Subject: Camera crawler for small sewers

Hello,

We survey municipal sewers and need a tethered pipe inspection camera crawler that one person can put down a manhole. We expect to take 150 a year.

It must run in pipes from 200 mm clear bore. In 300 and 400 mm pipes the camera has to sit on the pipe's axis, and that height must hold with the power off. The operator must be able to look all round the wall, turning the view without ever unwinding it, and look back at least 120° from straight ahead on either side. Cracks have to be measurable from the picture. The crawler brings its own light and must be traceable from the street with our 512 Hz locators.

It should manage 12 m/min in any of these pipes and pull 200 m of our light tether, which drags with up to 60 N. If it sticks, we haul it back by the tether's strain wire with 500 N; the wire ends in a shackle with a 10 mm pin. It goes down on a rope hook up to 10 mm thick; allow 215 N there for jerks. Keep it under 13 kg and 550 mm long.

It works in sewage and grit, down to 10 m of water (IP68). The camera end gets knocked and turned by hand, and must survive that. It should also carry an extra 0.2 kg, for mud or a small lamp. Our workshop wants to change the camera end without opening the drive.

The reel is ours and stays as it is: 48 V, limited to 3 A, plus data. Its plug has six contacts, a 3 mm key and an M26 × 1.5 locking nut.

We are aiming at a build cost of about €7,000 each, with no more than €10,000 spent on tooling. How and where it is made is up to you.

Regards,
Survey equipment purchasing

## Design

**What a 200 mm pipe leaves**

The wheels stand on a curved wall, so the pipe lifts the crawler. With tyres 162 mm across their outer faces and 74 mm in diameter there, the wall raises the crawler's ground plane 28 mm above the invert. That leaves about 172 mm of height.

In 300 and 400 mm pipes the axis lies 136 and 190 mm above that plane. A fixed camera cannot serve both ends: at 190 mm it does not enter the small pipe, and at 106 mm it sits 84 mm low in the large one. The camera needs a lift.

The other governing loads are 60 N of tether drag, 500 N when hauled back, 215 N on the rope, and pressure that changes direction between workshop and sewer.

**Options weighed**

| Question | Chosen | Alternative | Why it loses |
|---|---|---|---|
| Wheel drive | One motor a side, gears to both wheels | A motor for each wheel | A lifted wheel takes its motor's pull with it; four motors 110.5 mm long, in two pairs, fill 221 of the 251 mm bay |
| Motor position | Lengthwise, with mitre gears | Crosswise | 110.5 mm does not fit a bay 76 mm wide |
| Lift | Parallelogram | Single swinging arm | Over 63° of swing the roll axis would leave the pipe's direction |
| Holding height | Single-start worm | Spur gears and a brake | The brake is one more part to fit, power and seal |
| Hull | Milled aluminium | Casting | Needs a pattern, and every seat still has to be machined |
| Hull material | Aluminium | Stainless | About 0.75 litre of metal: 2 kg becomes 6 kg and breaks the 13 kg limit |

**Pulling the tether**

Each 36 mm gear motor turns at 70 rpm. Seven equal gears a side, module 1.5 with 22 teeth, span the 198 mm wheelbase, so the wheels also turn at 70 rpm. Drag needs 60 N × 0.05 m / 2 = 1.5 N m a side; 2.6 N m is available. The tooth force is 2.6 N m / 16.5 mm = 158 N. The gears are hardened for wear.

The two sides run at different speeds to steer. Mitre pinions have their own bearings, so the gearboxes carry torque only.

Motors, lift and head draw (2 × 1.7 + 0.3 + 0.6) A × 24 V = 103 W, against 144 W at the reel. An isolated converter makes the 24 V. When the crawler is hauled back, its motors generate; a 15 ohm resistor takes 26.3² / 15 = 46 W.

**Lifting the head, and hanging from it**

Arms of 130 mm swing from 11.5° to 74.5° and carry the camera axis from 106 to 205 mm. The deck is sunk so that the lowered head can still roll. The head group is estimated at 3.6 kg; with 0.2 kg added it needs 3.8 × 9.81 × 0.127 = 4.7 N m. The drive gives 7 N m, and two gas struts help.

The rope eye sits on the head carrier, so the hull hangs through the lift. The hull's share of 215 N is about 147 N, or 19 N m at the arms. The struts add about 3 N m. At the worm wheel's 21 mm radius that is about 1 kN along the worm, taken by angular contact bearings with a static rating of 3.3 kN. The worm's 3.4° lead locks without power.

**Turning the view in dirty water**

A fork rolls about the pipe's direction, and the camera tilts inside it. Endless roll needs a slip ring. Tilt turns only ±135°, so its lead winds on a small drum: 135° at 11.5 mm radius takes 27 mm.

Both axes use the same 16 mm motor and a 20-tooth pinion. Running torque at the pinion is estimated at 0.11 N m.

| Axis | Gear teeth | Speed | Needed, without added load | Available |
|---|---|---|---|---|
| Roll | 48 | 30°/s | 0.26 N m | 0.65 N m |
| Tilt | 34, through two idlers | 42°/s | 0.19 N m | 0.45 N m |

The extra 0.2 kg at the camera's face adds up to 0.08 N m to either. Each pinion slips at about 0.45 N m, so a knock does not strip the teeth.

Hull and head are filled with dry gas to 0.7 bar. In the workshop the gas pushes outward; at 10 m, water exceeds it by 0.3 bar. A lip seal holds one way, so axles and roll spindle each get two, back to back. The tilt trunnions have two X-rings. The tracks are ground and carry 0.025 mm of hard chrome against grit.

Two parallel lasers 48 mm apart put a scale in the picture. LEDs on two curved boards surround the lens. The locating sonde sits in a plastic tube in an open slot, because a closed metal ring would short its field.

**Pieces for 150 crawlers a year**

The tooling limit rules out castings and mouldings, apart from a simple tyre mould. Bar and plate set the shapes: pockets with cutter radii, and revolved shafts and housings.

| Pieces | Material | Process |
|---|---|---|
| Hull, gear covers, lid, carrier and cover, fork base, arms, arm covers | Aluminium 6061-T6, nickel-plated | Milled |
| Motor mount, worm frame, roll bracket | Aluminium 6061-T6 | Milled |
| Lift arms, motor flange | Aluminium 6061-T6 | Laser-cut; eyes reamed, flange drilled |
| Wheel hubs, lamp plate | Aluminium 6061-T6 | Turned |
| Axles, lift shaft, spindle, trunnions | Stainless 316 | Turned, ground, hard chromed on tracks |
| Roll housing, barrel, bezel, tether socket, drive shafts, clutch hubs, fill plug, pins, studs | Stainless 316 | Turned |
| Towing eye; lowering eye | Stainless 316 | Laser-cut and bent; milled |
| Drive gears, worm, pinion shafts | 42CrMo4 | Turned; gears hobbed; gears and worm hardened |
| Head gears | Brass C360 | Turned, hobbed |
| Lift bushes, drum; guard, clamp | Acetal | Turned; laser-cut |
| Sonde tube; LED cover | PVC; acrylic | Turned |
| Tyres | NBR; corundum grit for the tread blocks isn't in the model yet | Moulded on the hubs; the grit would be primed and laid in the mould |
| Circuit boards | FR4 | Etched, soldered |

Motors, mitre gears, worm wheel, bearings, seals, struts, slip ring, camera block, lasers, sonde and converter are bought.

**Leads that move**

A 4 mm drag-chain cable joins hull and head between two clamping glands. Its loop lies in a walled well of the lid, away from the arms. Inside the spindle a coiled lead gives enough slack to draw the fork 70 mm forward and unplug it.

**Building and servicing**

Gear cases come first, then the motor mount, sonde, socket, converter and board. The lid arrives with its worm drive fitted and is plugged in while held above the hull. The fork is built round the empty camera barrel, which is then filled and closed. The head goes between the lift arms; guide arms, struts and wheels follow. Four M3 screws outside the roll collar release the fork while the hull stays shut.

**Verdict on each target**

| Target | Verdict |
|---|---|
| 200 mm bore | Met: 8 mm left at the crown, lift lowered |
| On axis at 300 and 400 mm | Met: 136 and 190 mm lie within 106 to 205 mm |
| Height held without power | Met by the worm's lead; vibration to be tested |
| Endless roll, 120° tilt | Met: slip ring, ±135° |
| Crack scale | Beams 48 mm apart, parallelism set at assembly. Not yet shown to measure cracks: the camera's resolution, and whether both dots are in view at the nearest wall, have to be worked out |
| Light; 512 Hz tracing | Fitted; range of both to be tested |
| 12 m/min | Met: 70 rpm × π × 74 mm = 16 m/min on the tyre's smallest diameter |
| 60 N, 200 m | Motors meet it; grip can fall short with the plain rubber drawn, as 11.4 kg needs a friction of 0.54. Plain wet rubber can fall to 0.3, which pulls only 34 N, and ballast up to 13 kg would still need 0.47; so the tyres' tread blocks must get corundum grit bonded into them, which makes them dearer; their grip must be proved on slimed pipe before release |
| 500 N haul | Met at the eye: its 11 mm hole takes the 10 mm pin, and 7 N m on its 3 mm plate gives about 91 MPa at the screw line, where 316 yields at 205 MPa |
| 215 N rope, 10 mm hook | Met at the eye: opening 10.5 mm high, about 100 MPa in the arch, under half of yield. The lift arms' hexagons are still open, see below |
| 13 kg | Planned at 10 kg; the sum of the pieces is nearer 11.4 kg. To be weighed |
| 550 mm | Met: 465 mm looking ahead, about 475 mm at the worst tilt |
| 10 m, IP68 | To be tested |
| Sewage and grit | Open: the hubs are bare aluminium on stainless axles and need a protective finish; seal wear to be tested |
| Knocks | Slipping clutches fitted; to be tested |
| Extra 0.2 kg | Met on lift, roll and tilt torque |
| Camera end changed separately | Met: four screws and a plug; the head's gas is vented first and refilled afterwards |
| Reel supply and plug | Plug met on six pins, 3 mm keyway and M26 × 1.5 thread; pin pattern and data format to be asked of the buyer. Voltage drop over 200 m to be tested: the converter needs 36 V, so at 3 A the tether may have 12 / 3 = 4 ohm out and back at the very most |
| 150 a year; €7,000 and €10,000 | Not costed; pieces, assembly and tyre mould have to be priced before release. Bar and plate stock, one head motor type and one fork arm for both sides serve the aim |

Trade-offs, with what they leave open:
- Plastic pipes sold as 200 mm may have only 188 mm of bore. The crawler must stay out of those: the wall raises it 33 mm there, which leaves 49 mm above the lowered camera axis. The lowering eye needs 58 mm and the rolling fork 51 mm, so unscrewing the eye is not enough.
- The head moves with the lift, so the crawler does not hang level at every height.
- The hexagons of wheels and lift arms engage for less than 4 mm. This stays open for the lift arms: a jerk of the rope puts about 11 N m on each, and the pressure on the aluminium must be calculated; if it is too high, the arms must be thicker.
- The lid seats on rails and deck at once, so those heights need close tolerances, still to be set so that the lid's O-ring keeps its 0.4 mm squeeze.
- The barrel's seal groove has only 1.3 mm outside it at the side flats.
- Roll and tilt are held by gear friction alone.
- With both sides blocked for long, the motor bridges rely on their thermal cut-out.

design.py (build123d, millimetres) builds the pieces and their assembly, and ends with product, the parts list, where each made piece names the folder of its shop programs. Its other words: bodies: what moves as one, the first standing still; joins: how the copies of a body hold; joints: a tree, each at 0 in the pose drawn; stops: copies that meet at the end of a range; loops: pins that close a linkage; couples: gears, screws, belts and cables; rolls: how it runs on the floor; cables: drawn only; order: each copy with the way it comes from, and how far; show: about six seconds of the product at work; along: threaded on before the wire is fixed; yearly: how many are made in a year; spec: the ratings, loads, sizes and flows of such a product; drives: what moves each axis; tools: tool points with their payload. Part 1 of 4:

FILE: design.py
"""Four-wheel sewer camera crawler: sealed hull, parallelogram lift, forked roll-and-tilt head.

The crawler looks along -y. Its front axle lies at y = 0.
"""

import math
from collections import defaultdict
from functools import cache
from typing import NamedTuple

from build123d import *


LEAD_IN = 0.4  # chamfer on seats, spigots and shaft ends
PLAY = 0.04  # running and sliding fits, off the shaft
SNUG = 0.015  # holes for bought pins and bearings that only friction holds are this much under size
# Bought bushes and lip seals come oversize for a seat of their nominal size; they are drawn at that size
SEAL_GAP = 0.2  # a turning shaft clears the bore that holds its seals
END_FLOAT = 0.25  # a shaft between two shouldered bearings
SOCKET_GRIP = 1.25  # a broached socket bears on this many diameters of a motor's shaft
POINT = 140  # point angle of the carbide drills
PITCH = {2: 0.4, 2.5: 0.45, 3: 0.5, 4: 0.7, 5: 0.8, 6: 1}
CLEAR = {2: 2.2, 2.5: 2.9, 3: 3.4, 5: 5.5}
SUNK = {2: 4.6, 2.5: 5.7, 3: 6.8}  # countersinks for ISO 10642 heads
SQUEEZE = 0.8  # an O-ring or gasket keeps this share of its thickness
CORD, CORD_GROOVE = 1.5, 2  # usual O-ring section and the width of its groove
THIN_CORD, THIN_GROOVE = 1, 1.5
X_CORD, X_GROOVE, X_DEPTH = 1.78, 2.2, 1.5  # X-rings on turning shafts: section, width of the groove, its floor above the shaft
LEAD_CONE = 20  # degrees, where a seal slides on to its track
TRACK_CHROME = 0.025  # the tracks of lip seals and X-rings are ground, and plated to size with this much hard chrome
SEAM = (0.8, 0.3)  # width and depth of the fine grooves round barrel and collar
BEARINGS = {"6800": (10, 19, 5), "6801": (12, 21, 5), "6901": (12, 24, 6), "6805": (25, 37, 7), "7200": (10, 30, 9)}

# Wheels
TYRE_R, TYRE_MID_R, TYRE_OUTER_R, TYRE_W = 50, 45, 37, 19
TYRE_X = 62  # inner face of a wheel
TREADS, TREAD_GROOVE, TREAD_DEPTH = 26, 3, 3
HUB_R, HUB_OUTER_R = 41, 29
HUB_WEB = (9.8, 16)
HUB_RECESS, HUB_DISH = 36, 24
ADD_ON_R = 23.5  # three M4 holes for add-on wheels
AXLE_Z = TYRE_R
AXLE_D, AXLE_HEX, AXLE_CONE = 12, 9, 2.7  # the cone leads the seals on, and then centres the wheel

# Gear train: seven equal gears a side, from axle to axle
GEAR_M, GEAR_Z, GEAR_W, GEAR_BACKLASH = 1.5, 22, 8, 0.1
GEAR_Y = [k * GEAR_M * GEAR_Z for k in range(7)]
WHEELBASE, DRIVE_Y = GEAR_Y[6], GEAR_Y[2]
IDLERS = (1, 3, 4, 5)
GEAR_HUB_D, GEAR_HUB, COLLAR = 15, 0.5, 1.5
IDLER_PIN, IDLER_W, PIN_TIGHT = (8, 18), 9.6, 0.025
NEEDLE_BEARING_BORE = 8  # shaft diameter, inside the needles
NEEDLE_BEARING_OD = 12  # outside diameter, once pressed in
NEEDLE_BEARING_L = 8  # width
NEEDLE_BEARING_NEEDLE = 1.5  # needle diameter
NEEDLE_BEARING_N = 15  # needles
NEEDLE_BEARING_WALL = 0.5  # cup wall
KEY, LIFT_KEY = (4, 8, 2.5, 1.8), (5, 20, 3, 2.3)  # DIN 6885 keys: width, length, depth in shaft and hub
KEY_B, _, KEY_SEAT, KEY_TOP = KEY
MITRE_M, MITRE_Z, MITRE_FACE, MITRE_FRONT, MITRE_BACK, MITRE_HUB, MITRE_SCREW = 1.25, 20, 5, 8.5, 19, 20, 16.4

# Hull, about the front axle
HULL_HALF, HULL_H = 54, 28
NOSE, NOSE_R = -29, 16
TAIL, TAIL_CHAMFER = 303, 9
DECK_HALF, DECK_STEP = 44, 7  # the deck is sunk between two rails, so that the head can come down into it
WELL_END, WELL = 26, [(39, 13), (30, 3.5)]  # room for the lowered head to roll: half width and floor of each step
BAY_HALF, BAY_FRONT, BAY_END, BAY_FLOOR, BAY_R = 38, 41, 292, -19, 8.5
CASE_X, CASE_R = 44, 18.7  # floor and half height of a gear case
LID_CORD, LID_GROOVE, LID_LAND = 2, 2.5, 2.5
SONDE_Z, SONDE_D, SONDE_L, TUBE_D, TUBE_FLANGE, TUBE_THREAD = -7, 14, 50, 20, (26, 3), (20, 1.5, 12)
SONDE_SLOT = (10, 0)  # half width and floor; a closed ring of metal round the sonde would short its field
SOCKET_Z, SOCKET_SPIGOT, SOCKET_FLANGE, SOCKET_PCD = -1, 20, 42, 34
SOCKET_THREAD = (26, 1.5)  # M26 x 1.5 for the tether plug's locking nut
INSERT_D, INSERT_Z = 14, (-6, 6)
SOCKET_KEY = (3, 9.2, 13)  # keyway for the plug: width, radius of its middle, depth; the key enters 6 before the pins
INSERT_LUG = (3, 6.8, 2)  # on the insert's back, in a slot in line with the keyway: width, outer radius, length
VALVE_X = -29
COVER_T, COVER_SEAL_R, COVER_SCREW_R = 6, 20.7, 24.6
BOSS_D, BOSS_H = 32, 17.3  # round each axle
DRIVE_BOSS_D, DRIVE_BOSS_H = 28, 7.5
AXLE_SEAL = (12, 22, 5)  # two, back to back with grease between: one holds the gas in, one the water out
MOTOR_X, MOTOR_Y = 18.5, 110  # axis and face of a drive motor
MOUNT_T, MOUNT_FOOT, MOUNT_FOOT_T, MOUNT_FOOT_W, MOUNT_TOP = 24, 55, 5, 30, 16
MOUNT_SCREWS, MOUNT_DOWELS = (64, 80), [(-11, 60), (11, 60)]
PINION_BEARINGS = (20, 31)  # from the apex of the mitre gears
GUARD_T, GUARD_NOTCH, GUARD_SCREWS = 1.5, (3, 13), [(0, 92), (0, 104)]  # notch: width and length
BOARD_W, BOARD_L, BOARD_Y, BOARD_T, BOARD_INSET, BOARD_RISE = 68, 64, 255, 1.6, 4, 17  # the longest pins clear the converter by 2.2
PLUG_X = 28.5  # the tall plugs stand beside the worm's frame
PLUGS = {"right motor": (PLUG_X, -14.6), "head": (PLUG_X, 4.2), "supply": (PLUG_X - 0.5, 19), "left motor": (-PLUG_X, -14.6), "angle sensor": (-PLUG_X, 1.5),
         "tether": (-PLUG_X, 15.5), "lift motor": (11, -26), "sonde": (-11, -26), "brake": (9.5, 18)}  # on the main board
BRICK = (58, 37, 12.7)  # quarter-brick converter
BRICK_SCREWS = [(-23.6, -13.1), (23.6, 13.1)]
BRAKE, BRAKE_HOLE, BRAKE_AT = (21, 16, 5), 6, (-19.5, 28)  # brake resistor in a TO-247 case, screwed to the floor behind the converter
DECK_Z = AXLE_Z + HULL_H

# Lift: pivots as (y, z)
HEAD_Z = 138
LOWER_TIP, UPPER_TIP = (90, 156), (148, 168)
ARM_L, ARM_ANGLE = 130, 26.5
ARM_T, ARM_TIP_R, ARM_FOOT_R = 4, 6.5, 8
LIFT_RANGE = (-15, 48)  # lowered, the crawler clears the crown of a 200 mm pipe by 8
ARM_RUN, ARM_RISE = ARM_L * math.cos(math.radians(ARM_ANGLE)), ARM_L * math.sin(math.radians(ARM_ANGLE))
LOWER_FOOT = (LOWER_TIP[0] + ARM_RUN, LOWER_TIP[1] - ARM_RISE)
UPPER_FOOT = (UPPER_TIP[0] + ARM_RUN, UPPER_TIP[1] - ARM_RISE)
CHEEK = 34  # half width of carrier and lift housing
ARM_X = CHEEK + 1.1
PIN_D, PIN_L, PIN_HEAD, PIN_HEAD_H = 6, 5.3, 11, 3
PIN_SINK, PIN_SCREW, PIN_FOOT = 4.5, 4, 11.2  # the journal is sunk in the cheek, which spares its thread the bending
STUD_COLLAR, STUD_SEAT, STUD_END, STUD_SCREW = 4, 4.2, 7.5, 4
STRUT_FOOT = (186, 90)
STRUT_LONG, STRUT_STROKE, STRUT_ROD, STRUT_TUBE, STRUT_BODY, STRUT_EYE, STRUT_T, STRUT_NECK = 140, 30, 4, 12, 62, 11, 4, 12
STRUT_X = CHEEK + PIN_L + STUD_COLLAR + STUD_SEAT / 2
STRUT_L = math.dist(STRUT_FOOT, LOWER_TIP)

# Worm drive of the lift, about the worm's middle
# It carries the hull while the crawler hangs by its lowering eye: 21 N m in a jerk, 1 kN along the worm, 300 MPa on the flanks.
WORM_M, WORM_D, WORM_L, WHEEL_Z, WHEEL_W, WORM_BACKLASH = 1.5, 25, 22, 28, 14, 0.15  # a lead of 3.4 degrees locks itself even when greased
WORM_LEAD, WHEEL_D = math.pi * WORM_M, WORM_M * WHEEL_Z
WORM_CENTRES = (WORM_D + WHEEL_D) / 2
WORM_Y, WORM_Z = UPPER_FOOT[0], UPPER_FOOT[1] - WORM_CENTRES
WORM_NECK, WORM_SHOULDER, WORM_SHIM, WORM_FLOAT = 14.5, 15.5, (22, 30, 0.5), 0.05  # the shim is chosen to leave this end float
WORM_END = WORM_SHOULDER + BEARINGS["7200"][2]
WHEEL_TIP_D, WHEEL_HUB_D, WHEEL_HUB = 46.5, 22, 13
FRAME_HALF, FRAME_H, FRAME_FRONT, FRAME_END, FRAME_WINDOW = 23, 17.5, -WORM_END - WORM_SHIM[2], 27, (8, 17.5, 12)  # window: half width, half length, floor
FRAME_SCREWS = [(x, y) for x in (-19, 19) for y in (-12.5, 21)]
FRAME_DOWELS = [(-19, 13), (19, 13)]
FLANGE_T, FLANGE_SCREWS = 4, [(x, z) for x in (-19, 19) for z in (-9, 9)]
SHAFT_D, SHAFT_HEX, SHAFT_CONE, SHAFT_SEALS = 14, 10, 2.2, (23, 26.4)
BUSH_D, BUSH_FLANGE, BUSH_TIGHT, BUSH_PLAY, BUSH_RING_X = 22, 26, 0.05, 0.12, 31

# Lid with the lift's housing, above the rails
LID_FRONT, LID_T = 28, 5
TROUGH_HALF, TROUGH_END, TROUGH_FLOOR = 35, 153.5, -4  # takes the lowered carrier
LID_SCREWS, TROUGH_SCREWS = [(x, 38 + 62.5 * k) for x in (-49, 49) for k in range(5)], [(x, 32.5) for x in (-16, 16)]
TOWER_TOP = 59
TOWER = [(157, LID_T), (157, 17), (196, TOWER_TOP), (278, TOWER_TOP), (TAIL, 46), (TAIL, LID_T)]
CABLE_WELL_HALF, CABLE_WELL_END, CABLE_WELL_FLOOR = 29, 236, 24  # its walls keep the head cable's loop from the arms, and what the crawler backs into from the glands
STOP_X, STOP_FROM, STOP_RELIEF = 39.5, 260, 14  # two shoulders stop the drive arms at the top of the lift, before the struts run out
FRAME_TOP = WORM_Z + FRAME_H - DECK_Z
LID_POCKETS = [(36, 156.5, BAY_END, 1.5), (15, 161, WORM_Y, 14), (25.5, 211, BAY_END, FRAME_TOP), (14, WORM_Y - 35, WORM_Y, 20),
               *[(14, WORM_Y - half, WORM_Y + half, roof) for half, roof in ((24.2, 45), (20.2, 52.5), (12.5, 56))]]  # half width, from, to, roof
POCKET_R = 6.5
LID_GLAND = (18.5, 220)  # on the well's floor, with room for a socket spanner
TOW_Z, TOW_SCREW, TOW_T, TOW_W, TOW_H, TOW_REACH, TOW_HOLE = 30, 24, 3, 62, 22, 26, 11

# Head carrier, about the roll axis at its front face
CARRIER_Y, CARRIER_L, CARRIER_COVER, CARRIER_PILOT = 81, 72, 6, 1
CARRIER_TOP, CARRIER_FLAT, CARRIER_SHOULDER, CARRIER_BOTTOM, CARRIER_EDGE = 41, 20, 35, -31, 1.5
EAR_X, EAR_Z, EAR_R, EAR_FROM = 22, 38.5, 5, 46
ROOM = [(-23, -23), (23, -23), (23, 19), (5, 36.6), (-5, 36.6), (-23, 19)]
LEDGE, PINION_ROOM, PINION_FLOOR = 17, 18.6, 5
CARRIER_SCREWS = [(s * x, z) for s in (-1, 1) for x, z in ((29.5, -22), (29.5, 8), (17, 35))]
CARRIER_GLAND, CARRIER_VALVE = (-13, 5), (11, 8)
LAMP_HOLE = (27, 20)  # M4 holes for a clip-on lamp
EYE_Y, EYE_L, EYE_W, EYE_T, EYE_R = 19, 52, 29, 2.5, 9
FIN_T, FIN_AT, FIN_R, FIN_H, FIN_SLOPE, FIN_FOOT_R = 3, 16, 13, 16.5, 35, 2.2  # an arch over the centre of gravity; its back slopes, to shed rag
HOOK_WAY_R = 9.5  # leaves 19 x 10.5 above the plate, for hooks and karabiners of up to 10
EYE_SCREWS = [(x, y) for x in (-10.5, 10.5) for y in (12, 46)]

# Roll joint
COLLAR_D, COLLAR_L, CONE_D, CONE_L = 56, 49, 62, 7
ROLL_SPIGOT, ROLL_SCREW_R, ROLL_SCREW_ANGLE, ROLL_RING_R = 43, 24.5, 52, 28.2
ROLL_SEAL = (30, 40, 7)  # two, back to back with grease between
DISC_Y, DISC_D, DISC_T = 27, 72, 4
DISC_SCREWS = [(x, z) for x in (-22, 22) for z in (-24, 24)]  # outside the collar; rolled to the bottom, each takes a straight driver under the carrier
DISC_DOWEL = (12, -23)  # the fork goes on one way up only
SPINDLE_D, SPINDLE_L, SPINDLE_BEARINGS, SPINDLE_GEAR = 25, 69.5, (22.5, 51), (58, 66.5)  # from the disc's front
SPINDLE_BORE, SPINDLE_SHOULDER = 11, 27.3  # the bore passes the slip ring's plug
COIL_ROOM = (16, 44)  # diameter and end of the room for the slack that lets the head be drawn off and unplugged
FINE_M, FINE_W, FINE_BACKLASH = 0.8, 4, 0.08  # gears of the head
PINION_Z, ROLL_Z, TILT_Z = 20, 48, 34
ROLL_MOTOR_Z = FINE_M * (PINION_Z + ROLL_Z) / 2
ROLL_MAGNET_R, TILT_MAGNET_R, MAGNET = 15.5, 9, (3, 1.5)
BRACKET_T = 3
CLUTCH_FOOT, CLUTCH_COLLAR, CLUTCH_D, CLUTCH_END, CLUTCH_SPRING = 3.5, 7.5, 6, 14.5, 0.6  # from the motor's face
RING_D, RING_L, RING_STUB, RING_FLATS, RING_REACH = 12.5, 22, 6, 5, 5.5  # capsule slip ring; its case turns with the spindle
RING_SLOT = (RING_FLATS + 0.2, 12)  # in the roll bracket: holds the stub by its flats, and passes its plug
AXIS_BOARD_D, AXIS_BOARD_HOLE, AXIS_BOARD_NOTCH, AXIS_BOARD_POST, AXIS_BOARD_RISE = 36, 5, 3.5, 15, 12
AXIS_PLUG_R, AXIS_PLUGS = 13.3, {"in": 45, "motor": 135, "index": 225, "out": 315}

# Fork, about the tilt axis
TILT_Y, TILT_RANGE = -74, 135
BASE_HALF, BASE_H, BASE_EDGE, THROAT = 26, 28, 3, 52.5
BASE_END = DISC_Y - TILT_Y
SCOOP_FROM, SCOOP_R, SCOOP_SLOPE, PIN_HOLE_Y = 68, 53, 13, 54
PLUG_Y, PLUG_D, PLUG_H = 87, 20, 2.5
BASE_BORE, BASE_FLOOR, BASE_RING_R, SIDE_RING_R = 38, 74, 21.7, 19.7
FORK_R, FORK_IN, FORK_STEP, FORK_STEP_R, FORK_OUT = 24, 32, 29, 44.5, 40
FACET_ANGLE, FACET_DEPTH = 22, 1.2  # flats on the arms' noses
SEAL_BOSS_D, SEAL_BOSS_X, TILT_SEALS = 24, 28, (29.95, 33)
TILT_IDLERS = [k * FINE_M * TILT_Z for k in (1, 2)]
TILT_MOTOR_Y = TILT_IDLERS[1] + FINE_M * (TILT_Z + PINION_Z) / 2
TILT_MOTOR_X = FORK_OUT + 0.5 - CLUTCH_COLLAR
FORK_SCREWS = [(TILT_MOTOR_Y + y, z) for y in (-12.5, 12.5) for z in (-8.5, 8.5)]
FORK_DOWELS = [(TILT_MOTOR_Y + y, 0) for y in (-14.5, 14.5)]
FORK_SCREW_X, WIRE_Z, WIRE_D = 35, 12.5, 6.2  # the camera lead's plugs, 5.7 across corners, pass one behind the other
LEAD_D, LEAD_GROOVE, LEAD_GROOVE_END, LEAD_BEND = 1.5, 1.3, 32, 4.6  # camera lead: its groove in the arm, and its least radius where it lies still
CLAMP_Y, CLAMP_W, CLAMP_T, CLAMP_SCREW = 18.5, 6, 1.5, 6.5
DRUM_R, DRUM_FLANGE_R, DRUM_FLANGE_T, DRUM_SLOT = 10.75, 13, 1.25, 2.5  # where the lead moves, it bends to 11.5 at the least
STOP_R, STOP_W = 9.5, 4
STOP_PIN, STOP_PIN_OUT = (3, 6), 2.8  # stands on the tilt gear and runs in the cover's slot, in the dry
SHELL_T, SHELL_RIM, SHELL_ROUND = 9, 1.4, 11  # arm cover: thickness, upright rim, width of its rounded edge
SHELL_ROOM, SHELL_DEPTH, SHELL_WELL, SHELL_SEAT, SHELL_RING_R = 15.5, 5.3, 7.7, 2, 17
SHELL_SCREW_R = 20
SHELL_SCREWS = [(-SHELL_SCREW_R, 0)] + [(y, z) for y in (0, 31, 62, 93) for z in (-SHELL_SCREW_R, SHELL_SCREW_R)]

# Camera, along its line of sight from the tilt axis
BARREL_D, BARREL_BACK, BARREL_ROUND, FLARE, FLARE_END, BARREL_FRONT = 55, -41, 8, 19, 25.5, 29
BARREL_SEAM = 7
BARREL_BORE, BARREL_FLOOR, MOUTH_D, MOUTH_FLOOR, BARREL_RING_R = 40, -37.5, 54.6, 21, 29.2
BEZEL_D, BEZEL_FLAT, BEZEL_FRONT, BEZEL_ROUND, BEZEL_T = 70, 31.5, 39, 3, 2.5
BEZEL_SCREW_R, BEZEL_SCREW_ANGLE, BEZEL_SEAT = 32.8, 37, 35
LENS_D, WINDOW_R, WINDOW_CORNER = 37, (21.3, 29), 1.6
WINDOWS = [(90, 43), (270, 43), (37.5, 53), (142.5, 53), (217.5, 53), (322.5, 53)]  # middle and span
BEZEL_MARK = (106, 34.5)  # angle and place of the small hole in its rim
LASER_X, LASER_D, LASER_L, LASER_SEAT, LASER_BOSS_D, LASER_BOSS_H = 24, 4, 8, 6.5, 9, 1.5
PANE_T, PANE_D, PANE_RING_R = 2, 39, 17.75
PANE_Z = BEZEL_FRONT - BEZEL_T - PANE_T
LED_COVER_D, LED_COVER_SKIRT, PANE_SEAT_D, PANE_LEDGE = 60, 1.6, 39.2, (15.25, 21.6)  # one O-ring lies in the ledge under the window, another under the skirt
PLATE_BACK, PLATE_FACE, PLATE_FRONT, BAFFLE_R = 23.5, 32, PANE_Z - 0.1, 15  # its face backs the ledge, its baffle keeps the lamps' light out of the lens
LED_R, LED_POCKET, LED_FLOOR, LED_SPAN, LED_BOARD_T, LED_WIRE_ANGLE = 25.1, (21.8, 28.3), 31.5, 168, 1, 169
LED_WIRE_R, LED_WIRE_PITCH, SOLDER_ROOM, SLEEVE = 24.8, 2.7, 2, (2.4, 3)
CAMERA_LENS, CAMERA_BODY, CAMERA_L, CAMERA_SEAT, CAMERA_BOSS = 26, 28, 46, 21, 34
CAMERA_SOCKET, CAMERA_SOCKETS = (6, 3, 4), [(-3.5, -10), (3.5, -10)]  # four ways each, for power and for signals, keyed unlike
PLATE_PIN, PLATE_PIN_R = (2.5, 10), 23.5
TRUNNION_D, TRUNNION_LAND, TRUNNION_SHOULDER, TRUNNION_BORE = 10, 14, 13.2, WIRE_D
TRUNNION_SPIGOT, TRUNNION_TIGHT, TRUNNION_SEAT, TRUNNION_RING_R = 12, 0.025, 25.5, 8.25  # pressed in, on an O-ring
TRUNNION_COLLAR, TRUNNION_FLATS = 23, 20  # its flats lie in a slot across the barrel, and drive it
TRUNNION_FLAT = 4  # from the axis


class Motor(NamedTuple):
    """Catalogue sizes of a planetary gear motor."""
    d: float
    gear: float
    can: float
    encoder: float
    shaft: float
    flat: float
    cut: float
    reach: float
    boss: float
    boss_h: float
    pcd: float
    holes: int
    screw: float
    deep: float


DRIVE_MOTOR = Motor(36, 39.5, 57, 14, 8, 7, 15, 20, 22, 2.5, 28, 4, 3, 7)
LIFT_MOTOR = Motor(28, 33, 38, 0, 6, 5.5, 12, 16, 16, 2, 22, 4, 3, 5)
HEAD_MOTOR = Motor(16, 24, 18, 5, 3, 2.5, 9, 12, 7, 1, 12, 2, 2, 4)

UP, DOWN, RIGHT, LEFT, BACK, AHEAD = (0, 0, 1), (0, 0, -1), (1, 0, 0), (-1, 0, 0), (0, 1, 0), (0, -1, 0)
ON = (Align.CENTER, Align.CENTER, Align.MIN)


# ---------------------------------------------------------------- features that many pieces share

def polar(r, angle):
    return r * math.cos(math.radians(angle)), r * math.sin(math.radians(angle))


def circle_of(r, count, first=0):
    return [polar(r, first + 360 * k / count) for k in range(count)]


def at_height(points, z):
    return [(x, y, z) for x, y in points]


def motor_screws(motor):
    return circle_of(motor.pcd / 2, motor.holes, 45 if motor.holes == 4 else 0)


class Holes(NamedTuple):
    """Equal holes. kind: drill, flat (flat floor), ream, seat (bored H7), tap, or chamfer (a mouth only); out: the way their mouths face."""
    name: str
    kind: str
    d: float
    depth: float
    spots: list
    out: tuple = UP
    through: bool = False
    mouth: float = 0
    fine: float = 0

    @property
    def pitch(self):
        return self.fine or PITCH[self.d]

    @property
    def drill(self):
        return round({"tap": self.d - (self.pitch if self.kind == "tap" else 0), "ream": round(self.d - 0.2, 1)}.get(self.kind, self.d), 2)

    @property
    def drilled(self):
        """Depth of the drill's full diameter."""
        if self.through or self.kind not in ("tap", "ream"):
            return self.depth
        return self.depth + (2 * self.pitch if self.kind == "tap" else 0.7)


def sunk(name, size, depth, spots, out=UP):
    return Holes(name, "drill", CLEAR[size], depth, spots, out, True, SUNK[size])


def half_section(*corners):
    """A section to revolve about z, from corners (r, z); a third number chamfers the corner, or rounds it if negative."""
    with BuildSketch(Plane.XZ) as section:
        Polygon(*[c[:2] for c in corners], align=None)
        for r, z, size in (c for c in corners if len(c) == 3):
            corner = section.vertices().sort_by_distance((r, z, 0))[0]
            chamfer(corner, size) if size > 0 else fillet(corner, -size)
    return section.sketch


def mirrored(corners):
    """The same corners on the other side of z = 0, in the other order."""
    return [(r, -z, *edge) for r, z, *edge in corners[::-1]]


def hole_shape(h):
    r, core = h.d / 2, h.drill / 2
    corners = [(0, 0), (h.mouth / 2, 0), (r, r - h.mouth / 2)] if h.mouth else [(0, 0), (r, 0)]
    if h.through or h.kind in ("flat", "seat"):
        corners += [(r, -h.depth), (0, -h.depth)]
    else:
        corners += [(r, -h.depth), (core, -h.depth)] if core < r else []
        corners += [(core, -h.drilled), (0, -h.drilled - core / math.tan(math.radians(POINT / 2)))]
    with BuildPart() as hole:
        revolve(half_section(*corners), Axis.Z)
    return hole.part


def drill(table):
    """Cuts the holes of a table out of the piece that is being built."""
    for h in table:
        shape = hole_shape(h)
        add([Plane(spot, z_dir=h.out).location * shape for spot in h.spots], mode=Mode.SUBTRACT)


def stadium(start, end, r):
    with BuildSketch() as slot:
        with Locations(((start + end) / 2, 0)):
            SlotCenterToCenter(end - start, 2 * r)
    return slot.sketch


def rounded_box(half, start, end, r):
    with BuildSketch() as box:
        with Locations((0, (start + end) / 2)):
            RectangleRounded(2 * half, end - start, r)
    return box.sketch


def annulus(inner, outer):
    with BuildSketch() as ring:
        Circle(outer)
        Circle(inner, mode=Mode.SUBTRACT)
    return ring.sketch


def grown(outline, by):
    with BuildSketch() as larger:
        add(outline)
        offset(amount=by)
    return larger.sketch


def groove_along(outline, width=CORD_GROOVE):
    with BuildSketch() as groove:
        add(grown(outline, width / 2))
        add(grown(outline, -width / 2), mode=Mode.SUBTRACT)
    return groove.sketch


def round_groove(r):
    return annulus(r - CORD_GROOVE / 2, r + CORD_GROOVE / 2)


def gland_groove(d, z, land=-PLAY):
    """Corners of an O-ring groove about z, toward +z, in a spigot of d + land that seals in a bore of d."""
    half, floor = CORD * 0.7, d / 2 - CORD * SQUEEZE
    return [((d + land) / 2, z - half), (floor, z - half), (floor, z + half), ((d + land) / 2, z + half)]


def cone_drop(length):
    return length * math.tan(math.radians(LEAD_CONE))


def seam(r, z):
    """Corners of a fine groove that begins at z, toward +z."""
    return [(r, z), (r - SEAM[1], z), (r - SEAM[1], z + SEAM[0]), (r, z + SEAM[0])]


def hexagon(flats):
    with BuildSketch() as section:
        RegularPolygon(flats / 2, 6, major_radius=False)
    return section.sketch


def outside_hexagon(flats):
    with BuildSketch() as scrap:
        Circle(flats)
        add(hexagon(flats), mode=Mode.SUBTRACT)
    return scrap.sketch


def tooth_half_angle(module, teeth, backlash, r):
    """Half the angle, in degrees, that an involute tooth covers at radius r."""
    pitch_r, pressure = module * teeth / 2, math.radians(20)
    roll = math.acos(min(1, pitch_r * math.cos(pressure) / r))
    return math.degrees(math.pi / 2 / teeth - backlash / 2 / pitch_r + math.tan(pressure) - pressure - math.tan(roll) + roll)


def gear_radii(module, teeth):
    pitch_r = module * teeth / 2
    return pitch_r - 1.25 * module, pitch_r + module


@cache
def gear_outline(module, teeth, backlash):
    """Involute teeth of 20 degrees, the first one on +x."""
    root, tip = gear_radii(module, teeth)
    start = max(root + 0.3 * module, (tip - module) * math.cos(math.radians(20)))
    flank = [(r, tooth_half_angle(module, teeth, backlash, r)) for r in (start, (start + tip) / 2, tip)]
    foot = flank[0][1] + math.degrees(0.15 * module / root)
    with BuildLine(mode=Mode.PRIVATE) as tooth:
        for way in (-1, 1):
            Line(polar(root, way * foot), polar(start, way * flank[0][1]))
            ThreePointArc(*[polar(r, way * half) for r, half in flank])
        Line(polar(tip, -flank[2][1]), polar(tip, flank[2][1]))
        Line(polar(root, foot), polar(root, 360 / teeth - foot))
    with BuildSketch() as outline:
        make_face([edge.rotate(Axis.Z, 360 * k / teeth) for k in range(teeth) for edge in tooth.edges()])
    return outline.sketch


def tooth_gaps(module, teeth, backlash):
    with BuildSketch() as gaps:
        Circle(gear_radii(module, teeth)[1] + module)
        add(gear_outline(module, teeth, backlash), mode=Mode.SUBTRACT)
    return gaps.sketch


def key_seat(shaft_d, z, key=KEY):
    """The sketch of a closed keyway on +x, at its floor."""
    with BuildSketch(Plane.YZ.offset(shaft_d / 2 - key[2])) as seat:
        with Locations((0, z)):
            SlotOverall(key[1], key[0], rotation=90)
    return seat.sketch


def keyway(bore, key=KEY):
    with BuildSketch() as way:
        Rectangle(bore / 2 + key[3], key[0] + PLAY, align=(Align.MIN, Align.CENTER))
    return way.sketch


def d_shape(d, flat):
    """A round of d with a flat on +x, that far from the middle."""
    with BuildSketch() as shape:
        Circle(d / 2)
        with Locations((flat + d / 2, 0)):
            Rectangle(d, d, mode=Mode.SUBTRACT)
    return shape.sketch


def motor_socket(motor):
    """Takes a motor's shaft and its flat with play, so that only torque passes."""
    return d_shape(motor.shaft + PLAY, motor.flat - motor.shaft / 2 + PLAY / 2)


def socket_holes(motor, depth, z, out):
    """The hole that such a socket is broached from, with room for the chips, and its round mouth."""
    return [Holes("socket's pilot", "drill", 2 * motor.flat - motor.shaft, depth + 1.5, [(0, 0, z)], out),
            Holes("socket's mouth", "drill", motor.shaft + 0.2, depth - SOCKET_GRIP * motor.shaft, [(0, 0, z)], out)]


# ---------------------------------------------------------------- hull

SEAT_X = CASE_X - BEARINGS["6801"][2]
SEAL_Z = HULL_H - DECK_STEP
SHAFT_Y = (0, DRIVE_Y, WHEELBASE)
COVER_SCREWS = [(y, z) for y in (16.5, 71.5, 126.5, 181.5) for z in (-COVER_SCREW_R, COVER_SCREW_R)] + [(-COVER_SCREW_R, 0), (WHEELBASE + COVER_SCREW_R, 0)]
BOARD_POSTS = [(x * (BOARD_W / 2 - BOARD_INSET), y * (BOARD_L / 2 - BOARD_INSET)) for x in (-1, 1) for y in (-1, 1)]
HULL_HOLES = [
    Holes("lid screws", "tap", 3, 5.8, at_height(LID_SCREWS, HULL_H)),
    Holes("trough screws", "tap", 3, 5.8, at_height(TROUGH_SCREWS, SEAL_Z)),
    Holes("mount dowels", "ream", 3 + PLAY / 2, 4.3, at_height(MOUNT_DOWELS, BAY_FLOOR)),
    Holes("floor screws", "tap", 3, 5.8, at_height([(0, y) for y in MOUNT_SCREWS] + [(x, BOARD_Y + y) for x, y in [*BOARD_POSTS, *BRICK_SCREWS, BRAKE_AT]], BAY_FLOOR)),
    Holes("sonde room", "flat", TUBE_FLANGE[0] + 1, WELL_END - NOSE, [(0, NOSE, SONDE_Z)], AHEAD),
    Holes("sonde tube", "tap", TUBE_THREAD[0], BAY_FRONT - WELL_END, [(0, WELL_END, SONDE_Z)], AHEAD, True, fine=TUBE_THREAD[1]),
    Holes("sonde tube seal", "seat", TUBE_THREAD[0] + 3.6, CORD * SQUEEZE, [(0, WELL_END, SONDE_Z)], AHEAD),
    Holes("tether socket", "seat", SOCKET_SPIGOT, TAIL - BAY_END, [(0, TAIL, SOCKET_Z)], BACK, True, SOCKET_SPIGOT + 1),
    Holes("socket screws", "tap", 3, 6.8, [(x, TAIL, SOCKET_Z + z) for x, z in circle_of(SOCKET_PCD / 2, 4, 45)], BACK),
    Holes("fill valve", "tap", 8, TAIL - BAY_END + 1, [(VALVE_X, TAIL, SOCKET_Z)], BACK, True, fine=1),
    *[h for s in (1, -1) for h in (
        Holes("cover screws", "tap", 2.5, 7, [(s * HULL_HALF, y, z) for y, z in COVER_SCREWS], (s, 0, 0)),
        Holes("idler pins", "ream", IDLER_PIN[0] - PIN_TIGHT, CASE_X - BAY_HALF, [(s * CASE_X, GEAR_Y[k], 0) for k in IDLERS[1:]], (s, 0, 0), True),
        Holes("front idler pin", "ream", IDLER_PIN[0] - PIN_TIGHT, CASE_X - BAY_HALF - 0.5, [(s * CASE_X, GEAR_Y[IDLERS[0]], 0)], (s, 0, 0)),
        Holes("bearing relief", "flat", 18.5, CASE_X - BAY_HALF + 0.5, [(s * CASE_X, y, 0) for y in SHAFT_Y], (s, 0, 0)),
        Holes("bearing seats", "seat", BEARINGS["6801"][1] - SNUG, CASE_X - SEAT_X, [(s * CASE_X, y, 0) for y in SHAFT_Y], (s, 0, 0), mouth=21.8))],
]


def hull_plan(front):
    with BuildSketch() as plan:
        with Locations((0, front)):
            Rectangle(2 * HULL_HALF, TAIL - front, align=(Align.CENTER, Align.MIN))
        chamfer(plan.vertices().group_by(Axis.Y)[-1], TAIL_CHAMFER)
    return plan.sketch


def bay_outline():
    return rounded_box(BAY_HALF, BAY_FRONT, BAY_END, BAY_R)


def lid_seal_line():
    return grown(bay_outline(), LID_LAND)


def deck_lane(half):
    with BuildSketch() as lane:
        Rectangle(2 * half, 3 * TAIL)
    return lane.sketch


def nose_pocket(half):
    return rounded_box(half, NOSE - 2 * BAY_R, WELL_END, BAY_R)


def make_hull():
    with BuildPart() as hull:
        extrude(hull_plan(NOSE), amount=HULL_H, both=True)
        fillet(hull.edges().filter_by(Axis.X).group_by(Axis.Y)[0], NOSE_R)
        extrude(Pos(0, 0, SEAL_Z) * deck_lane(DECK_HALF), amount=DECK_STEP, mode=Mode.SUBTRACT)
        for half, floor in (*WELL, SONDE_SLOT):
            extrude(Pos(0, 0, floor) * nose_pocket(half), amount=HULL_H, mode=Mode.SUBTRACT)
        extrude(Pos(0, 0, BAY_FLOOR) * bay_outline(), amount=2 * HULL_H, mode=Mode.SUBTRACT)
        extrude(Pos(0, 0, SEAL_Z) * groove_along(lid_seal_line(), LID_GROOVE), amount=-LID_CORD * SQUEEZE, mode=Mode.SUBTRACT)
        for s in (1, -1):
            extrude(Plane.YZ.offset(s * CASE_X) * stadium(0, WHEELBASE, CASE_R), amount=s * (HULL_HALF - CASE_X), mode=Mode.SUBTRACT)
        drill(HULL_HOLES)
    return hull.part


SEAL_SEAT = BOSS_H - 2 * AXLE_SEAL[2] - 0.3
COVER_HOLES = [
    sunk("screws", 2.5, COVER_T, at_height(COVER_SCREWS, COVER_T)),
    Holes("axle ways", "flat", 20.5, BOSS_H, [(0, 0, 0), (WHEELBASE, 0, 0)], DOWN, True),
    Holes("axle bearing seats", "seat", BEARINGS["6901"][1] - SNUG, BEARINGS["6901"][2], [(0, 0, 0), (WHEELBASE, 0, 0)], DOWN, mouth=24.8),
    Holes("shaft relief", "flat", 18.5, 5.6, [(DRIVE_Y, 0, 0)], DOWN),
    Holes("shaft bearing seat", "seat", BEARINGS["6801"][1] - SNUG, BEARINGS["6801"][2], [(DRIVE_Y, 0, 0)], DOWN, mouth=21.8),
    Holes("idler pins", "seat", IDLER_PIN[0] + PLAY, 3, [(GEAR_Y[k], 0, 0) for k in IDLERS], DOWN, mouth=8.8),
    Holes("seal seats", "seat", AXLE_SEAL[1], BOSS_H - SEAL_SEAT, [(0, 0, BOSS_H), (WHEELBASE, 0, BOSS_H)], mouth=23),
]


def cover_seal_line():
    return stadium(0, WHEELBASE, COVER_SEAL_R)


def make_gear_cover():
    with BuildPart() as cover:
        extrude(stadium(0, WHEELBASE, HULL_H), amount=COVER_T)
        chamfer(cover.edges().group_by(Axis.Z)[-1], 0.3)
        with Locations((0, 0), (WHEELBASE, 0)):
            Cylinder(BOSS_D / 2, BOSS_H, align=ON)
        with Locations((DRIVE_Y, 0)):
            Cylinder(DRIVE_BOSS_D / 2, DRIVE_BOSS_H, align=ON)
        extrude(groove_along(cover_seal_line()), amount=CORD * SQUEEZE, mode=Mode.SUBTRACT)
        drill(COVER_HOLES)
    return cover.part


PINION_END = PINION_BEARINGS[1] + BEARINGS["6801"][2]
MOUNT_FRONT = [(x, -MOUNT_T, 0) for x in (-MOTOR_X, MOTOR_X)]
MOUNT_HOLES = [
    Holes("foot screws", "drill", CLEAR[3], MOUNT_FOOT_T, [(0, y - MOTOR_Y, BAY_FLOOR + MOUNT_FOOT_T) for y in MOUNT_SCREWS], through=True),
    Holes("motor screws", "drill", CLEAR[3], MOUNT_T, [(m + x, -MOUNT_T, z) for m in (-MOTOR_X, MOTOR_X) for x, z in motor_screws(DRIVE_MOTOR)], AHEAD, True),
    Holes("dowels", "ream", 3 - SNUG, MOUNT_FOOT_T, [(x, y - MOTOR_Y, BAY_FLOOR + MOUNT_FOOT_T) for x, y in MOUNT_DOWELS], through=True),
    Holes("shaft ways", "flat", 18.5, MOUNT_T, MOUNT_FRONT, AHEAD, True),
    Holes("bearing seats", "seat", BEARINGS["6801"][1] - SNUG, DRIVE_Y + PINION_END - MOTOR_Y + MOUNT_T, MOUNT_FRONT, AHEAD, mouth=21.8),
    Holes("motor bosses", "flat", DRIVE_MOTOR.boss + 0.5, DRIVE_MOTOR.boss_h + 0.5, [(x, 0, 0) for x in (-MOTOR_X, MOTOR_X)], BACK),  # its shaft centres the motor
    Holes("guard screws", "tap", 3, 5.8, [(x, y - MOTOR_Y, MOUNT_TOP) for x, y in GUARD_SCREWS]),
]


def mount_plan():
    with BuildSketch() as plan:
        Rectangle(2 * BAY_HALF - 0.2, MOUNT_T, align=(Align.CENTER, Align.MAX))
        Rectangle(MOUNT_FOOT_W, MOUNT_FOOT, align=(Align.CENTER, Align.MAX))
        fillet([v for v in plan.vertices() if abs(v.X) < MOUNT_FOOT_W and v.Y < 0], 4.5)
    return plan.sketch


def make_motor_mount():
    """Carries both drive motors and the bearings of their pinions; two dowels fix the mesh"""
    with BuildPart() as mount:
        extrude(Pos(0, 0, BAY_FLOOR) * mount_plan(), amount=MOUNT_FOOT_T)
        with Locations((0, 0, BAY_FLOOR)):
            Box(2 * BAY_HALF - 0.2, MOUNT_T, MOUNT_TOP - BAY_FLOOR, align=(Align.CENTER, Align.MAX, Align.MIN))
        drill(MOUNT_HOLES)
    return mount.part


def guard_outline():
    width, length = GUARD_NOTCH
    with BuildSketch() as outline:
        add(grown(bay_outline(), -0.3))
        with Locations((0, MOTOR_Y - 1)):
            Rectangle(2 * BAY_HALF, BAY_END, align=(Align.CENTER, Align.MIN), mode=Mode.SUBTRACT)
        with Locations((0, BAY_FRONT)):
            SlotOverall(2 * length, width, rotation=90, mode=Mode.SUBTRACT)
        with Locations(*GUARD_SCREWS):
            Circle(CLEAR[3] / 2, mode=Mode.SUBTRACT)
    return outline.sketch


def make_gear_guard():
    """Roofs the mitre gears from wall to wall. The sonde's lead lies on it, and goes down through the notch, 27 from the nearest tooth"""
    with BuildPart() as guard:
        extrude(guard_outline(), amount=GUARD_T)
    return guard.part


# Shafts start at the inner face of the hull's bearing.
GEAR_SEAT = (CASE_X - SEAT_X, HULL_HALF - COLLAR - SEAT_X)
KEY_Z = sum(GEAR_SEAT) / 2
AXLE_TRACK, AXLE_L = HULL_HALF + BOSS_H - SEAT_X, TYRE_X + HUB_WEB[1] - 0.3 - SEAT_X
AXLE_SHOULDER, AXLE_TIP = AXLE_TRACK + AXLE_CONE, AXLE_D / 2 - cone_drop(AXLE_CONE)
AXLE_HOLES = [Holes("wheel screw", "tap", 6, 12, [(0, 0, AXLE_L)])]
MITRE_SEAT = (MOTOR_X + MITRE_FRONT - SEAT_X, MOTOR_X + MITRE_BACK - SEAT_X)
DRIVE_SHAFT_END = HULL_HALF + BEARINGS["6801"][2] - SEAT_X


def shaft_collar():
    return [(AXLE_D / 2, GEAR_SEAT[1]), (GEAR_HUB_D / 2, GEAR_SEAT[1]), (GEAR_HUB_D / 2, GEAR_SEAT[1] + COLLAR), (AXLE_D / 2, GEAR_SEAT[1] + COLLAR)]


def axle_section():
    return half_section((0, 0), (AXLE_D / 2, 0, LEAD_IN), *shaft_collar(), (AXLE_D / 2, AXLE_TRACK), (AXLE_TIP, AXLE_SHOULDER), (AXLE_TIP, AXLE_L, 0.6), (0, AXLE_L))


def make_axle():
    with BuildPart() as axle:
        revolve(axle_section(), Axis.Z)
        extrude(Pos(0, 0, AXLE_SHOULDER) * outside_hexagon(AXLE_HEX - PLAY), amount=AXLE_L, mode=Mode.SUBTRACT)
        extrude(key_seat(AXLE_D, KEY_Z), amount=KEY_B, mode=Mode.SUBTRACT)
        drill(AXLE_HOLES)
    return axle.part


def drive_shaft_section():
    r = (DRIVE_MOTOR.shaft - PLAY) / 2
    return half_section((0, MITRE_SEAT[0]), (r, MITRE_SEAT[0], LEAD_IN), (r, MITRE_SEAT[1]), (AXLE_D / 2, MITRE_SEAT[1], LEAD_IN), *shaft_collar(),
                        (AXLE_D / 2, DRIVE_SHAFT_END, LEAD_IN), (0, DRIVE_SHAFT_END))


MITRE_FLAT = DRIVE_MOTOR.flat - DRIVE_MOTOR.shaft / 2


def make_drive_shaft():
    with BuildPart() as shaft:
        revolve(drive_shaft_section(), Axis.Z)
        with Locations((MITRE_FLAT - PLAY / 2, 0, MITRE_SEAT[1])):
            Box(AXLE_D, AXLE_D, 2 * AXLE_D, align=(Align.MIN, Align.CENTER, Align.MAX), mode=Mode.SUBTRACT)
        extrude(key_seat(AXLE_D, KEY_Z), amount=KEY_B, mode=Mode.SUBTRACT)
    return shaft.part


PINION_SOCKET = PINION_END - (MOTOR_Y - DRIVE_MOTOR.reach - DRIVE_Y) + 0.5
PINION_SHAFT_HOLES = socket_holes(DRIVE_MOTOR, PINION_SOCKET, PINION_END, UP)
PINION_COLLAR = (PINION_BEARINGS[0] + BEARINGS["6801"][2] + END_FLOAT, PINION_BEARINGS[1])


def pinion_shaft_section():
    stub, r, collar = (DRIVE_MOTOR.shaft - PLAY) / 2, AXLE_D / 2, GEAR_HUB_D / 2
    return half_section((0, MITRE_FRONT), (stub, MITRE_FRONT, LEAD_IN), (stub, MITRE_BACK), (r, MITRE_BACK, LEAD_IN), (r, PINION_COLLAR[0]), (collar, PINION_COLLAR[0]),
                        (collar, PINION_COLLAR[1]), (r, PINION_COLLAR[1]), (r, PINION_END, LEAD_IN), (0, PINION_END))


def make_pinion_shaft():
    """About the apex of its mitre gear, which sits against the shoulder. Its own two bearings take the tooth force off the motor"""
    with BuildPart() as shaft:
        revolve(pinion_shaft_section(), Axis.Z)
        with Locations((MITRE_FLAT - PLAY / 2, 0, MITRE_BACK)):
            Box(AXLE_D, AXLE_D, AXLE_D, align=(Align.MIN, Align.CENTER, Align.MAX), mode=Mode.SUBTRACT)
        drill(PINION_SHAFT_HOLES)
        extrude(Pos(0, 0, PINION_END) * motor_socket(DRIVE_MOTOR), amount=PINION_SOCKET, dir=DOWN, mode=Mode.SUBTRACT)
    return shaft.part


GEAR_TIP, GEAR_BACK = gear_radii(GEAR_M, GEAR_Z)[1], END_FLOAT - GEAR_HUB


def keyed_gear_section():
    bore = (AXLE_D + PLAY / 2) / 2
    return half_section((bore, GEAR_BACK, 0.3), (GEAR_HUB_D / 2, GEAR_BACK), (GEAR_HUB_D / 2, 0), (GEAR_TIP, 0), (GEAR_TIP, GEAR_W), (bore, GEAR_W, LEAD_IN))


def make_keyed_gear():
    with BuildPart() as gear:
        revolve(keyed_gear_section(), Axis.Z)
        extrude(tooth_gaps(GEAR_M, GEAR_Z, GEAR_BACKLASH), amount=GEAR_W, mode=Mode.SUBTRACT)
        extrude(keyway(AXLE_D), amount=GEAR_W, both=True, mode=Mode.SUBTRACT)
    return gear.part


def idler_section():
    low, hub, bore = -0.3, GEAR_HUB_D / 2 + 1, (NEEDLE_BEARING_OD - SNUG) / 2
    return half_section((bore, low, LEAD_IN), (hub, low), (hub, 0), (GEAR_TIP, 0), (GEAR_TIP, GEAR_W), (hub, GEAR_W), (hub, low + IDLER_W), (bore, low + IDLER_W, LEAD_IN))


def make_idler():
    with BuildPart() as gear:
        revolve(idler_section(), Axis.Z)
        extrude(tooth_gaps(GEAR_M, GEAR_Z, GEAR_BACKLASH), amount=GEAR_W, mode=Mode.SUBTRACT)
    return gear.part


HUB_HOLES = [Holes("add-on wheel screws", "tap", 4, 8, at_height(circle_of(ADD_ON_R, 3, 90), TYRE_W))]
HUB_RIM = [(HUB_R, 0), (HUB_R, 3), (HUB_R - 4, 4), (HUB_R - 4, 9), (HUB_OUTER_R, TYRE_W - 3), (HUB_OUTER_R, TYRE_W)]  # stepped for the rubber's bond


HUB_CONE = AXLE_SHOULDER + SEAT_X - TYRE_X  # where the seat for the axle's cone ends


def hub_section():
    seat = [(AXLE_HEX / 2, HUB_CONE), (AXLE_TIP, HUB_CONE), (AXLE_TIP + cone_drop(HUB_CONE - HUB_WEB[0]), HUB_WEB[0])]
    return half_section(*seat, (HUB_RECESS / 2, HUB_WEB[0]), (HUB_RECESS / 2, 0, 1), *HUB_RIM, (HUB_DISH / 2 + 5, TYRE_W), (HUB_DISH / 2, HUB_WEB[1]), (AXLE_HEX / 2, HUB_WEB[1]))


def make_hub():
    with BuildPart() as hub:
        revolve(hub_section(), Axis.Z)
        extrude(hexagon(AXLE_HEX), amount=TYRE_W, mode=Mode.SUBTRACT)
        drill(HUB_HOLES)
    return hub.part

def tyre_section(lower=0):
    """The crown falls toward the outside to suit the pipe's wall; a notch parts the two rows of blocks."""
    with BuildSketch(Plane.XZ) as section:
        with BuildLine():
            Polyline((TYRE_R - lower, 1), (TYRE_R - lower, 0), *HUB_RIM, (TYRE_OUTER_R - lower, TYRE_W))
            ThreePointArc((TYRE_R - lower, 1), (TYRE_MID_R - lower, TYRE_W / 2 + 0.5), (TYRE_OUTER_R - lower, TYRE_W))
        make_face()
        if not lower:
            with Locations((TYRE_MID_R - 2, TYRE_W / 2)):
                Rectangle(TYRE_W, TYRE_W, align=Align.MIN, mode=Mode.SUBTRACT)
    return section.sketch


def make_tyre():
    with BuildPart() as tyre:
        revolve(tyre_section(), Axis.Z)
        with BuildSketch():
            with PolarLocations(TYRE_R - 8, TREADS, 180 / TREADS):
                Rectangle(20, TREAD_GROOVE)
        extrude(amount=TYRE_W, mode=Mode.SUBTRACT)
        revolve(tyre_section(TREAD_DEPTH), Axis.Z)
    return tyre.part


SOCKET_HOLES = [Holes("screws", "drill", CLEAR[3], 4, at_height(circle_of(SOCKET_PCD / 2, 4, 45), 4), through=True)]
SOCKET_L, SOCKET_RELIEF, SOCKET_BORE, SOCKET_RING_Z = 20, 7, 18, -4
LUG_SLOT = INSERT_LUG[2] + 0.3  # through the shoulder and the radius in its corner


def socket_section():
    spigot, thread = (SOCKET_SPIGOT - PLAY) / 2, SOCKET_THREAD[0] / 2
    return half_section((INSERT_D / 2 - 1, -8), (spigot, -8, 0.6), *gland_groove(SOCKET_SPIGOT, SOCKET_RING_Z), (spigot, 0), (SOCKET_FLANGE / 2, 0),
                        (SOCKET_FLANGE / 2, 4, 0.5), (thread - 1.2, 4), (thread - 1.2, SOCKET_RELIEF), (thread, SOCKET_RELIEF), (thread, SOCKET_L, 1),
                        (SOCKET_BORE / 2, SOCKET_L, 0.6), (SOCKET_BORE / 2, INSERT_Z[1]), (INSERT_D / 2, INSERT_Z[1], LEAD_IN), (INSERT_D / 2, INSERT_Z[0]), (INSERT_D / 2 - 1, INSERT_Z[0]))


def make_tether_socket():
    """The plug's nut draws its face gasket on to the shoulder round the insert, which the keyway leaves whole"""
    width, r, depth = SOCKET_KEY
    lug_w, lug_r, lug_l = INSERT_LUG
    with BuildPart() as socket:
        revolve(socket_section(), Axis.Z)
        extrude(Pos(0, 0, SOCKET_L) * Rot(0, 0, 90) * stadium(0, r, width / 2), amount=-depth, mode=Mode.SUBTRACT)
        extrude(Pos(0, 0, INSERT_Z[0] - lug_l) * Rot(0, 0, 90) * stadium(0, lug_r, lug_w / 2), amount=LUG_SLOT, mode=Mode.SUBTRACT)
        drill(SOCKET_HOLES)
    return socket.part


TUBE_L, TUBE_BORE, TUBE_FLOOR, TUBE_RELIEF = WELL_END - NOSE, SONDE_D + 0.2, SONDE_L + 0.5, 2.5
SONDE_TUBE_HOLES = [Holes("pin spanner", "flat", 3, 2.5, at_height(circle_of(6.5, 2), TUBE_L))]


def sonde_tube_section():
    r, length, flange = TUBE_THREAD[0] / 2, TUBE_THREAD[2], TUBE_FLANGE[0] / 2
    return half_section((TUBE_BORE / 2, -length, LEAD_IN), (r, -length, 1), (r, -TUBE_RELIEF), (r - 1, -TUBE_RELIEF), (r - 1, 0), (flange, 0), (flange, TUBE_FLANGE[1]),
                        (TUBE_D / 2, TUBE_FLANGE[1]), (TUBE_D / 2, TUBE_L, 0.6), (0, TUBE_L), (0, TUBE_FLOOR), (TUBE_BORE / 2, TUBE_FLOOR))


def make_sonde_tube():
    """Keeps the sonde dry in the open slot of the nose"""
    with BuildPart() as tube:
        revolve(sonde_tube_section(), Axis.Z)
        drill(SONDE_TUBE_HOLES)
    return tube.part


def make_main_board():
    with BuildPart() as board:
        with BuildSketch():
            Rectangle(BOARD_W, BOARD_L)
            with Locations(*BOARD_POSTS):
                Circle(1.6, mode=Mode.SUBTRACT)
        extrude(amount=BOARD_T)
    return board.part


# ---------------------------------------------------------------- lift

def on_cheek(s, point, origin):
    return s * CHEEK, point[0] - origin[0], point[1] - origin[1]


def pivot_holes(s, points, origin):
    mouths = [on_cheek(s, p, origin) for p in points]
    return (Holes("pivot seats", "flat", PIN_D, PIN_SINK, mouths, (s, 0, 0), mouth=PIN_D + 0.6),
            Holes("pivots", "tap", PIN_SCREW, PIN_FOOT - PIN_SINK + 1.1, [(x - s * PIN_SINK, y, z) for x, y, z in mouths], (s, 0, 0)))


LID_HOLES = [
    sunk("screws", 3, LID_T, at_height(LID_SCREWS, LID_T)),
    sunk("trough screws", 3, TROUGH_FLOOR + DECK_STEP, at_height(TROUGH_SCREWS, TROUGH_FLOOR)),
    Holes("cable gland", "tap", 12, CABLE_WELL_FLOOR - FRAME_TOP, [(*LID_GLAND, CABLE_WELL_FLOOR)], through=True, fine=1.5),
    Holes("frame screws", "tap", 3, 6.3, [(x, WORM_Y + y, FRAME_TOP) for x, y in FRAME_SCREWS], DOWN),
    Holes("frame dowels", "ream", 3 + PLAY, 4.3, [(x, WORM_Y + y, FRAME_TOP) for x, y in FRAME_DOWELS], DOWN),
    Holes("towing screws", "tap", 5, 10, [(x, TAIL, TOW_Z) for x in (-TOW_SCREW, TOW_SCREW)], BACK),
    Holes("bush seats", "seat", BUSH_D, 2 * CHEEK, [on_cheek(1, UPPER_FOOT, (0, DECK_Z))], RIGHT, True, BUSH_D + 1),  # both in one pass
    Holes("left bush's lead-in", "chamfer", BUSH_D, 1, [on_cheek(-1, UPPER_FOOT, (0, DECK_Z))], LEFT, True, BUSH_D + 1),
    *[h for s in (1, -1) for h in pivot_holes(s, (LOWER_FOOT, STRUT_FOOT), (0, DECK_Z))],
]
DRIVE_FOOT_R = ARM_FOOT_R + 2.5


def arm_lean(foot_r):
    return math.degrees(math.asin((foot_r - ARM_TIP_R) / ARM_L))


def tower_outline():
    with BuildSketch(Plane.YZ) as side:
        Polygon(*TOWER[::-1], align=None)
        fillet([v for v in side.vertices() if v.Y > LID_T], BAY_R)
    return side.sketch


def tower_plan():
    right = [(CHEEK, TOWER[0][0]), (CHEEK, STOP_FROM), (STOP_X, STOP_FROM + STOP_X - CHEEK), (STOP_X, TAIL)]
    with BuildSketch() as plan:
        Polygon(*right, *[(-x, y) for x, y in right[::-1]], align=None)
        fillet([v for v in plan.vertices() if v.Y == STOP_FROM], BAY_R)
    return plan.sketch


def arm_room():
    """Seen from the side: what a drive arm needs of the shoulder, up to the face that stops it."""
    with BuildSketch(Plane.YZ) as room:
        with Locations(Pos(UPPER_FOOT[0], UPPER_FOOT[1] - DECK_Z) * Rot(0, 0, 90 - ARM_ANGLE - LIFT_RANGE[1] + arm_lean(DRIVE_FOOT_R))):
            Circle(STOP_RELIEF)
            with Locations((DRIVE_FOOT_R, 0)):
                Rectangle(3 * STOP_RELIEF, 3 * STOP_RELIEF, align=(Align.MAX, Align.MIN))
    return room.sketch


def trough():
    return rounded_box(TROUGH_HALF, 0, TROUGH_END, POCKET_R)


def cable_well():
    """Open in front, where it drains."""
    return rounded_box(CABLE_WELL_HALF, TOWER[0][0] - 2 * BAY_R, CABLE_WELL_END, BAY_R)


def make_lid():
    with BuildPart() as tower:
        extrude(tower_outline(), amount=STOP_X, both=True)
        extrude(tower_plan(), amount=TOWER_TOP, dir=UP, mode=Mode.INTERSECT)
        extrude(Pos(0, 0, CABLE_WELL_FLOOR) * cable_well(), amount=TOWER_TOP, mode=Mode.SUBTRACT)
        for s in (1, -1):
            extrude(Pos(s * CHEEK, 0, 0) * arm_room(), amount=STOP_X - CHEEK, dir=(s, 0, 0), mode=Mode.SUBTRACT)
    with BuildPart() as lid:
        extrude(hull_plan(LID_FRONT), amount=LID_T)
        extrude(hull_plan(LID_FRONT) & deck_lane(DECK_HALF - 0.1), amount=DECK_STEP, dir=DOWN)
        add(tower.part)
        extrude(Pos(0, 0, TROUGH_FLOOR) * trough(), amount=LID_T - TROUGH_FLOOR, mode=Mode.SUBTRACT)
        for half, start, end, roof in LID_POCKETS:
            extrude(Pos(0, 0, -DECK_STEP) * rounded_box(half, start, end, POCKET_R), amount=roof + DECK_STEP, mode=Mode.SUBTRACT)
        drill(LID_HOLES)
    return lid.part


def towing_tongue():
    """The bracket's tongue, from the heel of the bend."""
    with BuildSketch() as tongue:
        Polygon((-TOW_W / 2, 2 * TOW_T), (TOW_W / 2, 2 * TOW_T), (TOW_W / 2, 4 * TOW_T), (8, TOW_REACH + 10), (-8, TOW_REACH + 10), (-TOW_W / 2, 4 * TOW_T), align=None)
        fillet(tongue.vertices().group_by(Axis.Y)[-1], 10)
        with Locations((0, TOW_REACH - 2)):
            Circle(TOW_HOLE / 2, mode=Mode.SUBTRACT)
    return tongue.sketch


TOW_HOLE_Z = TOW_H - 6.5


def make_towing_eye():
    """Takes the shackle of the tether's strain wire"""
    with BuildPart() as eye:
        with BuildSketch(Plane.YZ):
            with Locations((2 * TOW_T, 2 * TOW_T)):
                add(annulus(TOW_T, 2 * TOW_T))
            Rectangle(2 * TOW_T, 2 * TOW_T, align=Align.MIN, mode=Mode.INTERSECT)
            with Locations((0, 2 * TOW_T)):
                Rectangle(TOW_T, TOW_H - 2 * TOW_T, align=Align.MIN)
        extrude(amount=TOW_W / 2, both=True)
        fillet(eye.edges().filter_by(Axis.Y).group_by(Axis.Z)[-1], 4)
        extrude(towing_tongue(), amount=TOW_T)
        drill([Holes("screws", "drill", CLEAR[5], TOW_T, [(x, 0, TOW_HOLE_Z) for x in (-TOW_SCREW, TOW_SCREW)], AHEAD, True)])
    return eye.part


FRAME_HOLES = [
    Holes("worm way", "flat", 24, FRAME_END - FRAME_FRONT, [(0, FRAME_FRONT, 0)], AHEAD, True),
    Holes("bearing seats", "seat", BEARINGS["7200"][1] + PLAY / 4, WORM_END + WORM_FLOAT - FRAME_FRONT, [(0, FRAME_FRONT, 0)], AHEAD, mouth=30.8),  # the outer rings slide
    Holes("flange screws", "tap", 3, 6.8, [(x, FRAME_FRONT, z) for x, z in FLANGE_SCREWS], AHEAD),
    Holes("screws", "drill", CLEAR[3], 2 * FRAME_H, at_height(FRAME_SCREWS, -FRAME_H), DOWN, True),
    Holes("screw heads", "flat", 6, 10.5, at_height(FRAME_SCREWS, -FRAME_H), DOWN),
    Holes("dowels", "ream", 3 - SNUG, 4, at_height(FRAME_DOWELS, FRAME_H)),
]


def frame_plan():
    with BuildSketch() as plan:
        with Locations((0, FRAME_FRONT)):
            Rectangle(2 * FRAME_HALF, FRAME_END - FRAME_FRONT, align=(Align.CENTER, Align.MIN))
        fillet(plan.vertices().group_by(Axis.Y)[-1], 4)
    return plan.sketch


def wheel_window():
    return rounded_box(FRAME_WINDOW[0], -FRAME_WINDOW[1], FRAME_WINDOW[1], 2.2)


def make_worm_frame():
    with BuildPart() as frame:
        extrude(frame_plan(), amount=FRAME_H, both=True)
        extrude(Pos(0, 0, FRAME_WINDOW[2]) * wheel_window(), amount=FRAME_H, mode=Mode.SUBTRACT)
        drill(FRAME_HOLES)
    return frame.part
